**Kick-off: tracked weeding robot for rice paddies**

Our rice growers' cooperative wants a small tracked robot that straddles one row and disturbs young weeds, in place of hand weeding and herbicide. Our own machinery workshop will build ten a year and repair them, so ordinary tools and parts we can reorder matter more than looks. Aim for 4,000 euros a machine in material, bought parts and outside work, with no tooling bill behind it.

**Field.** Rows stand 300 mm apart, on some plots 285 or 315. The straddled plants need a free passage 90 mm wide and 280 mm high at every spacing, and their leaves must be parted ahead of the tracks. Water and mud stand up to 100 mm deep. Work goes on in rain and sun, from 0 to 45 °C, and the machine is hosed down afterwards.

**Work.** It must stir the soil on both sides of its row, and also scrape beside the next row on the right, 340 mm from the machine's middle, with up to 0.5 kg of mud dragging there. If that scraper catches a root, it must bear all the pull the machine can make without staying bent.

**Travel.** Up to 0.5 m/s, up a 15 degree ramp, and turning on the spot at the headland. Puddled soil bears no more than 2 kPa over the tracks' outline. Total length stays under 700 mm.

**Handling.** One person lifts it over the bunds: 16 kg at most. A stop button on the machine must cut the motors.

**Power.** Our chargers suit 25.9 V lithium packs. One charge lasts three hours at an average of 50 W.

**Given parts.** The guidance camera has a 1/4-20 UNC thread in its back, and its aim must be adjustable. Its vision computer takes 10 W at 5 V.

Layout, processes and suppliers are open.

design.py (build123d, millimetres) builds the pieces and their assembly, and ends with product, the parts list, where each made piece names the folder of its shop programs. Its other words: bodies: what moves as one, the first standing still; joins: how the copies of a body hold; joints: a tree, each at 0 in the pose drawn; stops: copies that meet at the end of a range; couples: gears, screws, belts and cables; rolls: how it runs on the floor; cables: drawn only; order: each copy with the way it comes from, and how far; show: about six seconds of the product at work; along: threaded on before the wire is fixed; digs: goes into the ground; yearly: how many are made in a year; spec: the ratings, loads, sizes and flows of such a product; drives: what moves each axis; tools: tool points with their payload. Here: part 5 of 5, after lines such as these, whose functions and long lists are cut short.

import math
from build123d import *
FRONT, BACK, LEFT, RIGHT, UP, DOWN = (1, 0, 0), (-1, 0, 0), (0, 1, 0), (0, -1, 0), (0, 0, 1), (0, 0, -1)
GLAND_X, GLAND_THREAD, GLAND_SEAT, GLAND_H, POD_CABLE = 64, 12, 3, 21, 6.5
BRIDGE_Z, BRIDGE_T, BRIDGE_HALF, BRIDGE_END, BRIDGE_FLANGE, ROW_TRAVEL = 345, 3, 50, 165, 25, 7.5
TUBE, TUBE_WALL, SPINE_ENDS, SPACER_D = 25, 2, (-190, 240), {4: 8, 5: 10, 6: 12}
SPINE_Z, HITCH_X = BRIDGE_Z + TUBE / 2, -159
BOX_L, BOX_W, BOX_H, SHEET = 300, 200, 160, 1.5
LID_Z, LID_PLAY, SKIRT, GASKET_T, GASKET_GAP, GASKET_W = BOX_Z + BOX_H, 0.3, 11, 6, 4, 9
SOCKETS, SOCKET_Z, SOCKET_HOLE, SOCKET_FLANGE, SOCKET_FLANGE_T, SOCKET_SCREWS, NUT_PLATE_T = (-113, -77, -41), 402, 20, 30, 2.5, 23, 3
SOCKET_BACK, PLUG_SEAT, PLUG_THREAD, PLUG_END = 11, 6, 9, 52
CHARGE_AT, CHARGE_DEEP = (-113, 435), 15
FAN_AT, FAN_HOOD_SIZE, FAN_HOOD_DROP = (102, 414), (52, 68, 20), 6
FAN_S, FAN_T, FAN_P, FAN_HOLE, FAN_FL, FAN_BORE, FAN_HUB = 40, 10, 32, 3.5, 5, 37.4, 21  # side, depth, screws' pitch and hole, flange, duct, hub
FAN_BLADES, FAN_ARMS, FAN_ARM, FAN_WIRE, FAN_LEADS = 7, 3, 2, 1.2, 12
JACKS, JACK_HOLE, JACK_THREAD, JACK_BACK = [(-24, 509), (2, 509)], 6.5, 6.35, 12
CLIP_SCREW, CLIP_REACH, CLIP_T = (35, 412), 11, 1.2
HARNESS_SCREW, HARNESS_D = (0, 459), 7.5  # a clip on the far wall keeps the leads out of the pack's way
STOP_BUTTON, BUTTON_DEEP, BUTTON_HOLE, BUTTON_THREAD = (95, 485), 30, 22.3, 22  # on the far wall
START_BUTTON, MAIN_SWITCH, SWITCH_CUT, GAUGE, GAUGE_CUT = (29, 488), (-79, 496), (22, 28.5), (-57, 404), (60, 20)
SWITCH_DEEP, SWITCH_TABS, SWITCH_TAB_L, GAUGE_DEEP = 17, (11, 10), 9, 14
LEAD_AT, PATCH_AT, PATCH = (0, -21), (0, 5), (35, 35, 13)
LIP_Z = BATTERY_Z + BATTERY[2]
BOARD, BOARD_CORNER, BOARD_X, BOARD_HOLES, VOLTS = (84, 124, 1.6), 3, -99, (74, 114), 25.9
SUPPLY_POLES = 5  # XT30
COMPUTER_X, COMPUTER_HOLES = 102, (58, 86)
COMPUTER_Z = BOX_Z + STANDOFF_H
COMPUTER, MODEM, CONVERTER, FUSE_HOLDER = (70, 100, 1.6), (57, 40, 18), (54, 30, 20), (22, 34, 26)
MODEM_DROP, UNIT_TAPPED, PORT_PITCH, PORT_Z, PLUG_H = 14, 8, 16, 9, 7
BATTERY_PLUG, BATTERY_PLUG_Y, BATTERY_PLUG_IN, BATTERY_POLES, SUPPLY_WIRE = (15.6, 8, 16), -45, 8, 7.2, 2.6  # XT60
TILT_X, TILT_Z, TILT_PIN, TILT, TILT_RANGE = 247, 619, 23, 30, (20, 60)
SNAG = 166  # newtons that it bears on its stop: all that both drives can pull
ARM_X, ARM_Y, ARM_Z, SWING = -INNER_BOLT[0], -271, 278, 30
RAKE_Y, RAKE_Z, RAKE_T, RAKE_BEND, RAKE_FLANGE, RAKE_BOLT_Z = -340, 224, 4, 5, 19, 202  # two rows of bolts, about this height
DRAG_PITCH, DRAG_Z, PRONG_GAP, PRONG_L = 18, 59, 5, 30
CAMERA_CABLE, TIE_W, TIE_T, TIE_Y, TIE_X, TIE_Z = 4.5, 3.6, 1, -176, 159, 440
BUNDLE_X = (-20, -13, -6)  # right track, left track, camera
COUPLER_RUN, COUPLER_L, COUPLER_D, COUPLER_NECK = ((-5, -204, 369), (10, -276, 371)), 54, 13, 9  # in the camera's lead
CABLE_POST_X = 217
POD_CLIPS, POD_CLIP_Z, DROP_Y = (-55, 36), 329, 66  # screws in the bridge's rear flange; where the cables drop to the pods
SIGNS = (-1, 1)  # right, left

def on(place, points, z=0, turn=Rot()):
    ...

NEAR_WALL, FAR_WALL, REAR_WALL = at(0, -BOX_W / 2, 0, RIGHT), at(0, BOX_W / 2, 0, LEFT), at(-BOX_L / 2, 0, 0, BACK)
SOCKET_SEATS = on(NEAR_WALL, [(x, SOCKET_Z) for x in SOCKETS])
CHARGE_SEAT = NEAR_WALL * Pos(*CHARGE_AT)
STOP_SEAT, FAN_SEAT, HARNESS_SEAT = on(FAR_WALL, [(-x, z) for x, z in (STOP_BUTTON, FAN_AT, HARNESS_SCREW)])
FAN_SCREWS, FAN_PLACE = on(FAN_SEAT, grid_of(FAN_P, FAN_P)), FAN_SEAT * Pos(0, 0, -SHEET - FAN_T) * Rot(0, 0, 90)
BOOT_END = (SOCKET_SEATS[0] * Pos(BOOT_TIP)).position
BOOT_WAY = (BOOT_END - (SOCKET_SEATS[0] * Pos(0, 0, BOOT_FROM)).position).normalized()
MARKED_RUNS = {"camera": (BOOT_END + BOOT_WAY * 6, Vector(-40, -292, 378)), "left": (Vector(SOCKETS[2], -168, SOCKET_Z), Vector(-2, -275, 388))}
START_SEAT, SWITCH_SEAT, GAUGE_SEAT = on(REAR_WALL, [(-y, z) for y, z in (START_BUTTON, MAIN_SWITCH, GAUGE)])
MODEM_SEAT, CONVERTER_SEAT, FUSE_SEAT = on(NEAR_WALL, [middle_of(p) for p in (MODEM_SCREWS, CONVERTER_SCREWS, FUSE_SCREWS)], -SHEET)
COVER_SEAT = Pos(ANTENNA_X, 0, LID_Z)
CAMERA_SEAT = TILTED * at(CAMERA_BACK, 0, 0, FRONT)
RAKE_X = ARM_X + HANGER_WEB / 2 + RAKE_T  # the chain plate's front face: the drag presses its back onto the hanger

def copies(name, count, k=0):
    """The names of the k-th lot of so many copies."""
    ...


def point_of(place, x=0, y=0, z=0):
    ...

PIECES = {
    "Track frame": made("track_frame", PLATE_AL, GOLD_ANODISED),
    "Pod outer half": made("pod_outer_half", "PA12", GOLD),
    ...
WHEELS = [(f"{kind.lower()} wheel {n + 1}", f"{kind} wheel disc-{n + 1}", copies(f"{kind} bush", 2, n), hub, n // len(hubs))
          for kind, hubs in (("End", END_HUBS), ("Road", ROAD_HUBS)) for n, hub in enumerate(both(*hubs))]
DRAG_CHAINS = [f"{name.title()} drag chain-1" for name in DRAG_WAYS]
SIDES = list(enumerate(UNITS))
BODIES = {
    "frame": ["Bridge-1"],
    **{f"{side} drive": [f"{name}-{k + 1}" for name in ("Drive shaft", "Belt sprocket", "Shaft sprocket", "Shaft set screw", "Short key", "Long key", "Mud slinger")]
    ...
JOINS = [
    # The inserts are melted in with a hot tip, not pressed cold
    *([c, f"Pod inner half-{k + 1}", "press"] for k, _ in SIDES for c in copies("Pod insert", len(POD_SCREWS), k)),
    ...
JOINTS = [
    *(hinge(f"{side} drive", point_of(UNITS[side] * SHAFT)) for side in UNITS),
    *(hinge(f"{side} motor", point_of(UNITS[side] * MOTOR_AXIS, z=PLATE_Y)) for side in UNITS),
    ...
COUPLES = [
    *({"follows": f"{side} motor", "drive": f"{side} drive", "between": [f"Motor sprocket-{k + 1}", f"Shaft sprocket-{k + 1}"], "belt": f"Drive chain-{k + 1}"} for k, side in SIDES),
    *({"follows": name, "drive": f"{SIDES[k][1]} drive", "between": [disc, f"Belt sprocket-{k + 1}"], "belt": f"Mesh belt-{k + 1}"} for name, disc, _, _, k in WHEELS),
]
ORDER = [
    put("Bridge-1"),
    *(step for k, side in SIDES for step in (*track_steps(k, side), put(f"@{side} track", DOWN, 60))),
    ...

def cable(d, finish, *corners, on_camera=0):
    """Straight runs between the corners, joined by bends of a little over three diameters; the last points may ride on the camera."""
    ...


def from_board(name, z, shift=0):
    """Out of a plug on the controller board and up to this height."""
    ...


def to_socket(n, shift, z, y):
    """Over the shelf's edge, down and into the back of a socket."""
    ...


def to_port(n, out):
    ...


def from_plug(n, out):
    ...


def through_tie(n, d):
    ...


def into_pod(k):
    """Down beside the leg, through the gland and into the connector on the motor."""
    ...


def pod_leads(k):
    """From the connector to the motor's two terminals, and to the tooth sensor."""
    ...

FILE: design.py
def switch_tab(pole, side, out=0):
    return point_of(SWITCH_SEAT, pole * SWITCH_TABS[0] / 2, side * SWITCH_TABS[1] / 2, -SWITCH_DEEP - SWITCH_TAB_L - out)


def from_battery(pole, z):
    x = pole * BATTERY_POLES / 2
    return (x, BATTERY_PLUG_Y, LIP_Z - BATTERY_PLUG_IN), (x, BATTERY_PLUG_Y, z)


def modem_lead(x, out):
    return point_of(MODEM_SEAT, x, 0, -MODEM[2] - out), point_of(MODEM_SEAT, x, 0, -MODEM[2])


def along_far_wall(dy, dz):
    """Forward through the harness clip, beside the pack."""
    y, z = BOX_W / 2 - SHEET - CLIP_T - HARNESS_D / 2 + dy, HARNESS_SCREW[1] + CLIP_REACH + dz
    return (-45, y, z), (45, y, z)


def charge_lead(pole):
    """From the charging socket to the main switch's tab on the battery's side."""
    x, y, z = point_of(CHARGE_SEAT, 3.5 * pole, 0, -CHARGE_DEEP)
    tab = switch_tab(pole, -1, -SWITCH_TAB_L / 2)
    return (x, y, z), (x, y + 10, z), (x, y + 10, z + 18), (*tab[:2], tab[2] - 18), tab


GREY_SHEATH, BLACK_SHEATH, RED_WIRE = "#c9c7c0 plastic", "black rubber", "red plastic"
CLIP_AT = (SHEET + CLIP_T + CAMERA_CABLE / 2 - BOX_W / 2, CLIP_SCREW[1] + CLIP_REACH)
DROP_X, CROSS_Z = -BRIDGE_HALF - CLIP_T - POD_CABLE / 2, POD_CLIP_Z + CLIP_REACH
FUSE_ENDS = [point_of(FUSE_SEAT, -7, s * FUSE_HOLDER[1] / 2, -FUSE_HOLDER[2] / 2) for s in SIGNS]
LID_LEAD = point_of(COVER_SEAT, *LEAD_AT)[:2]

# Rails: battery 25.9 V, its plug, 10 A fuse, two-pole main switch, controller board (1.25 mm2 wires, 9 A at most).
#   The pack is charged in place, with the main switch off: a 29.4 V 4 A charger in the charging socket, through the fuse and the pack's protection board, which blocks it above 45 C.
#   Motor rail 25.9 V, 8.4 A peak: from the board's relay, whose coil current runs through the stop button; a 5 A fuse in each motor's lead.
#     Between each fuse and its motor lies a changeover pole of the same relay: as it drops out, it joins the motor's two leads, which brakes it without power.
#     The microcontroller reads a shunt under each low side and holds the motor to 4.2 A, which is 4 N m, in driving and in braking, but can't once the relay has shorted it.
#   A 2 A fuse on the board feeds both 5 V rails.
#   Logic rail 5 V, 0.2 A: from the board's regulator, for microcontroller, inertial sensor, encoders and start button.
#   Computer rail 5 V, 3.1 A: from the converter on the board's outlet, for the computer and the fan on its header, and by USB for camera and modem.
# Right motor and encoder: two half bridges and two counter inputs on the board, 6-pole socket, right grey cable (0.75 mm2), connector in the pod.
# Left motor and encoder: the same, 7-pole socket, left grey cable. There are no holding brakes: the bridges brake the motors, and with the power cut the relay does.
#   Two loose rubber chocks, not drawn, come with the machine for standing on a ramp.
# Camera: computer's USB, 4-pole socket, black cable. Lid antenna and both jacks (for outside antennas): modem, coaxial leads;
#   the lid's two have 250 mm of slack, so that it slides out from under the handle and lies beside the box.
# Stop button, start button, battery gauge and the computer's serial line (through a buffer): a plug each on the board.
# The board's two-pole plugs differ by their job: supply XT30, motors JST VH, outlet Micro-Fit, stop JST XA, start JST XH, gauge JST PH.
CABLES = [
    cable(POD_CABLE, GREY_SHEATH, *from_plug(1, 22), (-68, -345, 378), (2, -345, 374), (2, -288, 369), (BUNDLE_X[0], -252, 365), *through_tie(0, POD_CABLE),
          (DROP_X, -108, 364), (DROP_X, -DROP_Y, 361), *into_pod(0)),
    cable(POD_CABLE, GREY_SHEATH, from_plug(2, 0)[0], *MARKED_RUNS["left"], (-2, -325, 384), (-52, -325, 384), (-48, -272, 371), (BUNDLE_X[1], -248, 374), *through_tie(1, POD_CABLE),
          (-44, -98, 364), (-46, -68, 363), (-58, -34, CROSS_Z), (DROP_X, 10, CROSS_Z), (DROP_X, DROP_Y, CROSS_Z), *into_pod(1)),
    *pod_leads(0), *pod_leads(1),
    cable(CAMERA_CABLE, BLACK_SHEATH, BOOT_END - BOOT_WAY * 10, *MARKED_RUNS["camera"], (12, -300, 378), *COUPLER_RUN[::-1], *through_tie(2, CAMERA_CABLE),
          (22, -108, 364), (62, -(TUBE + CAMERA_CABLE) / 2, SPINE_Z), (TIE_X + 8, -(TUBE + CAMERA_CABLE) / 2 - 0.3, SPINE_Z), (186, -42, 380), (CABLE_POST_X, -40, 418),
          (CABLE_POST_X, -40, 456), (212, -45, 480), (220, -45, 535), (236, -49, 596), (252, -49, 634),
          point_of(CAMERA_SEAT, -12, 16, -20), point_of(CAMERA_SEAT, -12, 16), on_camera=3),
    cable(SUPPLY_WIRE, RED_WIRE, *from_battery(1, 496), (*FUSE_ENDS[1][:2], 496), FUSE_ENDS[1]),
    cable(SUPPLY_WIRE, RED_WIRE, FUSE_ENDS[0], (*FUSE_ENDS[0][:2], 426), (*switch_tab(1, -1, 108)[:2], 426), switch_tab(1, -1, 108), switch_tab(1, -1)),
    cable(SUPPLY_WIRE, RED_WIRE, *from_board("supply", 501, -SUPPLY_POLES / 2), switch_tab(1, 1, 24), switch_tab(1, 1)),
    cable(SUPPLY_WIRE, BLACK_SHEATH, *from_battery(-1, switch_tab(-1, -1)[2]), switch_tab(-1, -1, 95), switch_tab(-1, -1)),
    cable(SUPPLY_WIRE, BLACK_SHEATH, *from_board("supply", 506, SUPPLY_POLES / 2), switch_tab(-1, 1, 16), switch_tab(-1, 1)),
    cable(SUPPLY_WIRE, RED_WIRE, *charge_lead(1)), cable(SUPPLY_WIRE, BLACK_SHEATH, *charge_lead(-1)),
    cable(3.2, RED_WIRE, *from_board("right motor", 474), *to_socket(1, -4, 474, -77)),
    cable(3, GREY_SHEATH, *from_board("right encoder", 469), *to_socket(1, 4, 469, -77)),
    cable(3.2, RED_WIRE, *from_board("left motor", 480), *to_socket(2, -4, 480, -77)),
    cable(3, GREY_SHEATH, *from_board("left encoder", 469), *to_socket(2, 4, 469, -72)),
    cable(2.5, BLACK_SHEATH, *from_board("gauge", 466), (-140, -71, 466), (-140, -71, GAUGE[1] + GAUGE_CUT[1] / 2 - 0.2)),
    cable(2.5, BLACK_SHEATH, *from_board("start", START_BUTTON[1]), (-98, 56, START_BUTTON[1]), point_of(START_SEAT, z=-BUTTON_DEEP - 22), point_of(START_SEAT, z=-BUTTON_DEEP)),
    cable(3.2, RED_WIRE, *from_board("stop", 470), *along_far_wall(1.9, 0), (62, 52, STOP_BUTTON[1]), point_of(STOP_SEAT, z=-BUTTON_DEEP - 18), point_of(STOP_SEAT, z=-BUTTON_DEEP)),
    cable(3, GREY_SHEATH, *from_board("computer", 468), *along_far_wall(-1, -1.7), (60, 42, 462), (COMPUTER_X + 16, 42, 450), (COMPUTER_X + 16, 42, COMPUTER_Z + COMPUTER[2])),
    cable(2, RED_WIRE, *(point_of(FAN_PLACE, 0, -FAN_S / 2 - FAN_LEADS - out, FAN_WIRE / 2) for out in (0, 10)), (60, 44, FAN_AT[1]), (88, 44, FAN_AT[1]), (88, 44, COMPUTER_Z + COMPUTER[2])),
    cable(3.2, RED_WIRE, *from_board("outlet", 480), (-54, 66, 478), *along_far_wall(-1, 1.7), (52, 10, 480),
          point_of(CONVERTER_SEAT, -12, 0, -CONVERTER[2] - 28), point_of(CONVERTER_SEAT, -12, 0, -CONVERTER[2])),
    cable(3.2, RED_WIRE, point_of(CONVERTER_SEAT, -1, -CONVERTER[1] / 2, -CONVERTER[2] / 2), *to_port(1, 38)),
    cable(3.5, BLACK_SHEATH, point_of(MODEM_SEAT, 18, -MODEM_DROP - MODEM[1] / 2, -MODEM[2] / 2), point_of(MODEM_SEAT, 18, -60, -MODEM[2] / 2), *to_port(0, 22)),
    cable(CAMERA_CABLE, BLACK_SHEATH, *to_port(-1, 30)[::-1], (58, *CLIP_AT), (-20, *CLIP_AT), (-80, -66, 420), (SOCKETS[0], -68, SOCKET_Z), point_of(SOCKET_SEATS[0], z=-SOCKET_BACK)),
    *(cable(1.8, BLACK_SHEATH, point_of(seat, z=-JACK_BACK), point_of(seat, z=-SHEET - MODEM[2] - out), *modem_lead(x, out))
      for seat, x, out in zip(on(NEAR_WALL, JACKS), (-6, -18), (11.5, 7))),
    *(cable(1.8, BLACK_SHEATH, *modem_lead(x, out)[::-1], (125 + 2 * s, -50 - 2 * s, 508), (125 + 2 * s, 40 + 2 * s, 508), (LID_LEAD[0] - s, 40 + 2 * s, 508), (LID_LEAD[0] - s, LID_LEAD[1], 508),
            (LID_LEAD[0] - s, LID_LEAD[1], LID_Z + 9), point_of(COVER_SEAT, -s, PATCH_AT[1] - PATCH[1] / 2, 9)) for s, x, out in ((-1.2, 6, 26), (1.2, 18, 20))),
]

product = {
    "name": "Tracked paddy weeding robot",
    "yearly": 10,
    "pieces": PIECES,
    "bodies": BODIES,
    "joins": JOINS,
    "joints": JOINTS,
    "stops": [{"joint": "chain arm", "at": s * SWING, "between": ["Arm hanger-1", c]} for s, c in zip((1, -1), copies("Buffer", 2))]
    + [{"joint": "camera tilt", "at": a - TILT, "between": ["Camera bracket-1", "Tilt bolt-2"]} for a in TILT_RANGE],
    "couples": COUPLES,
    "drives": [{"joint": f"{side} drive", "by": [f"Gearbox-{k + 1}", f"Motor shaft-{k + 1}"], "rated": 2.5, "peak": 4, "speed": 600} for k, side in SIDES],
    "tools": [{"on": "Chain plate-1", "at": [RAKE_X, RAKE_Y, DRAG_Z], "payload_kg": 0.5}],  # the mud's drag on the chains, not a carried load
    # All twenty discs carry it, through the two belts that lie between them and the ground; each belt is driven by its own sprocket
    "rolls": {"along": list(FRONT), "wheels": [[name, disc] for name, disc, _, _, _ in WHEELS], "driven_by": "end wheel 1"},
    "digs": DRAG_CHAINS,
    "cables": CABLES,
    "order": ORDER,
    "show": [
        {"move": {"camera tilt": 15}, "seconds": 0.8},
        {"move": {"right drive": 360, "left drive": 360, "chain arm": 12}, "seconds": 1.2},
        {"move": {"right drive": 1080, "left drive": 1080, "chain arm": 8}, "seconds": 2, "steady": True},
        {"move": {"right drive": 1260, "left drive": 1260, "chain arm": SWING - 5}, "seconds": 0.8},
        {"move": {"right drive": 900, "left drive": 900, "chain arm": 0, "camera tilt": 0}, "seconds": 1.4},
    ],
    "spec": {"grams": 12000, "volts": VOLTS, "watts": 50, "run_hours": 3, "use": "vehicle, outdoor, wet", "celsius": [0, 45], "mates": [["Camera-1", "1/4-20"]],
             "loads": [{"on": "Chain plate-1", "newtons": SNAG, "way": list(BACK), "at": [RAKE_X, RAKE_Y, DRAG_Z]}]},
}
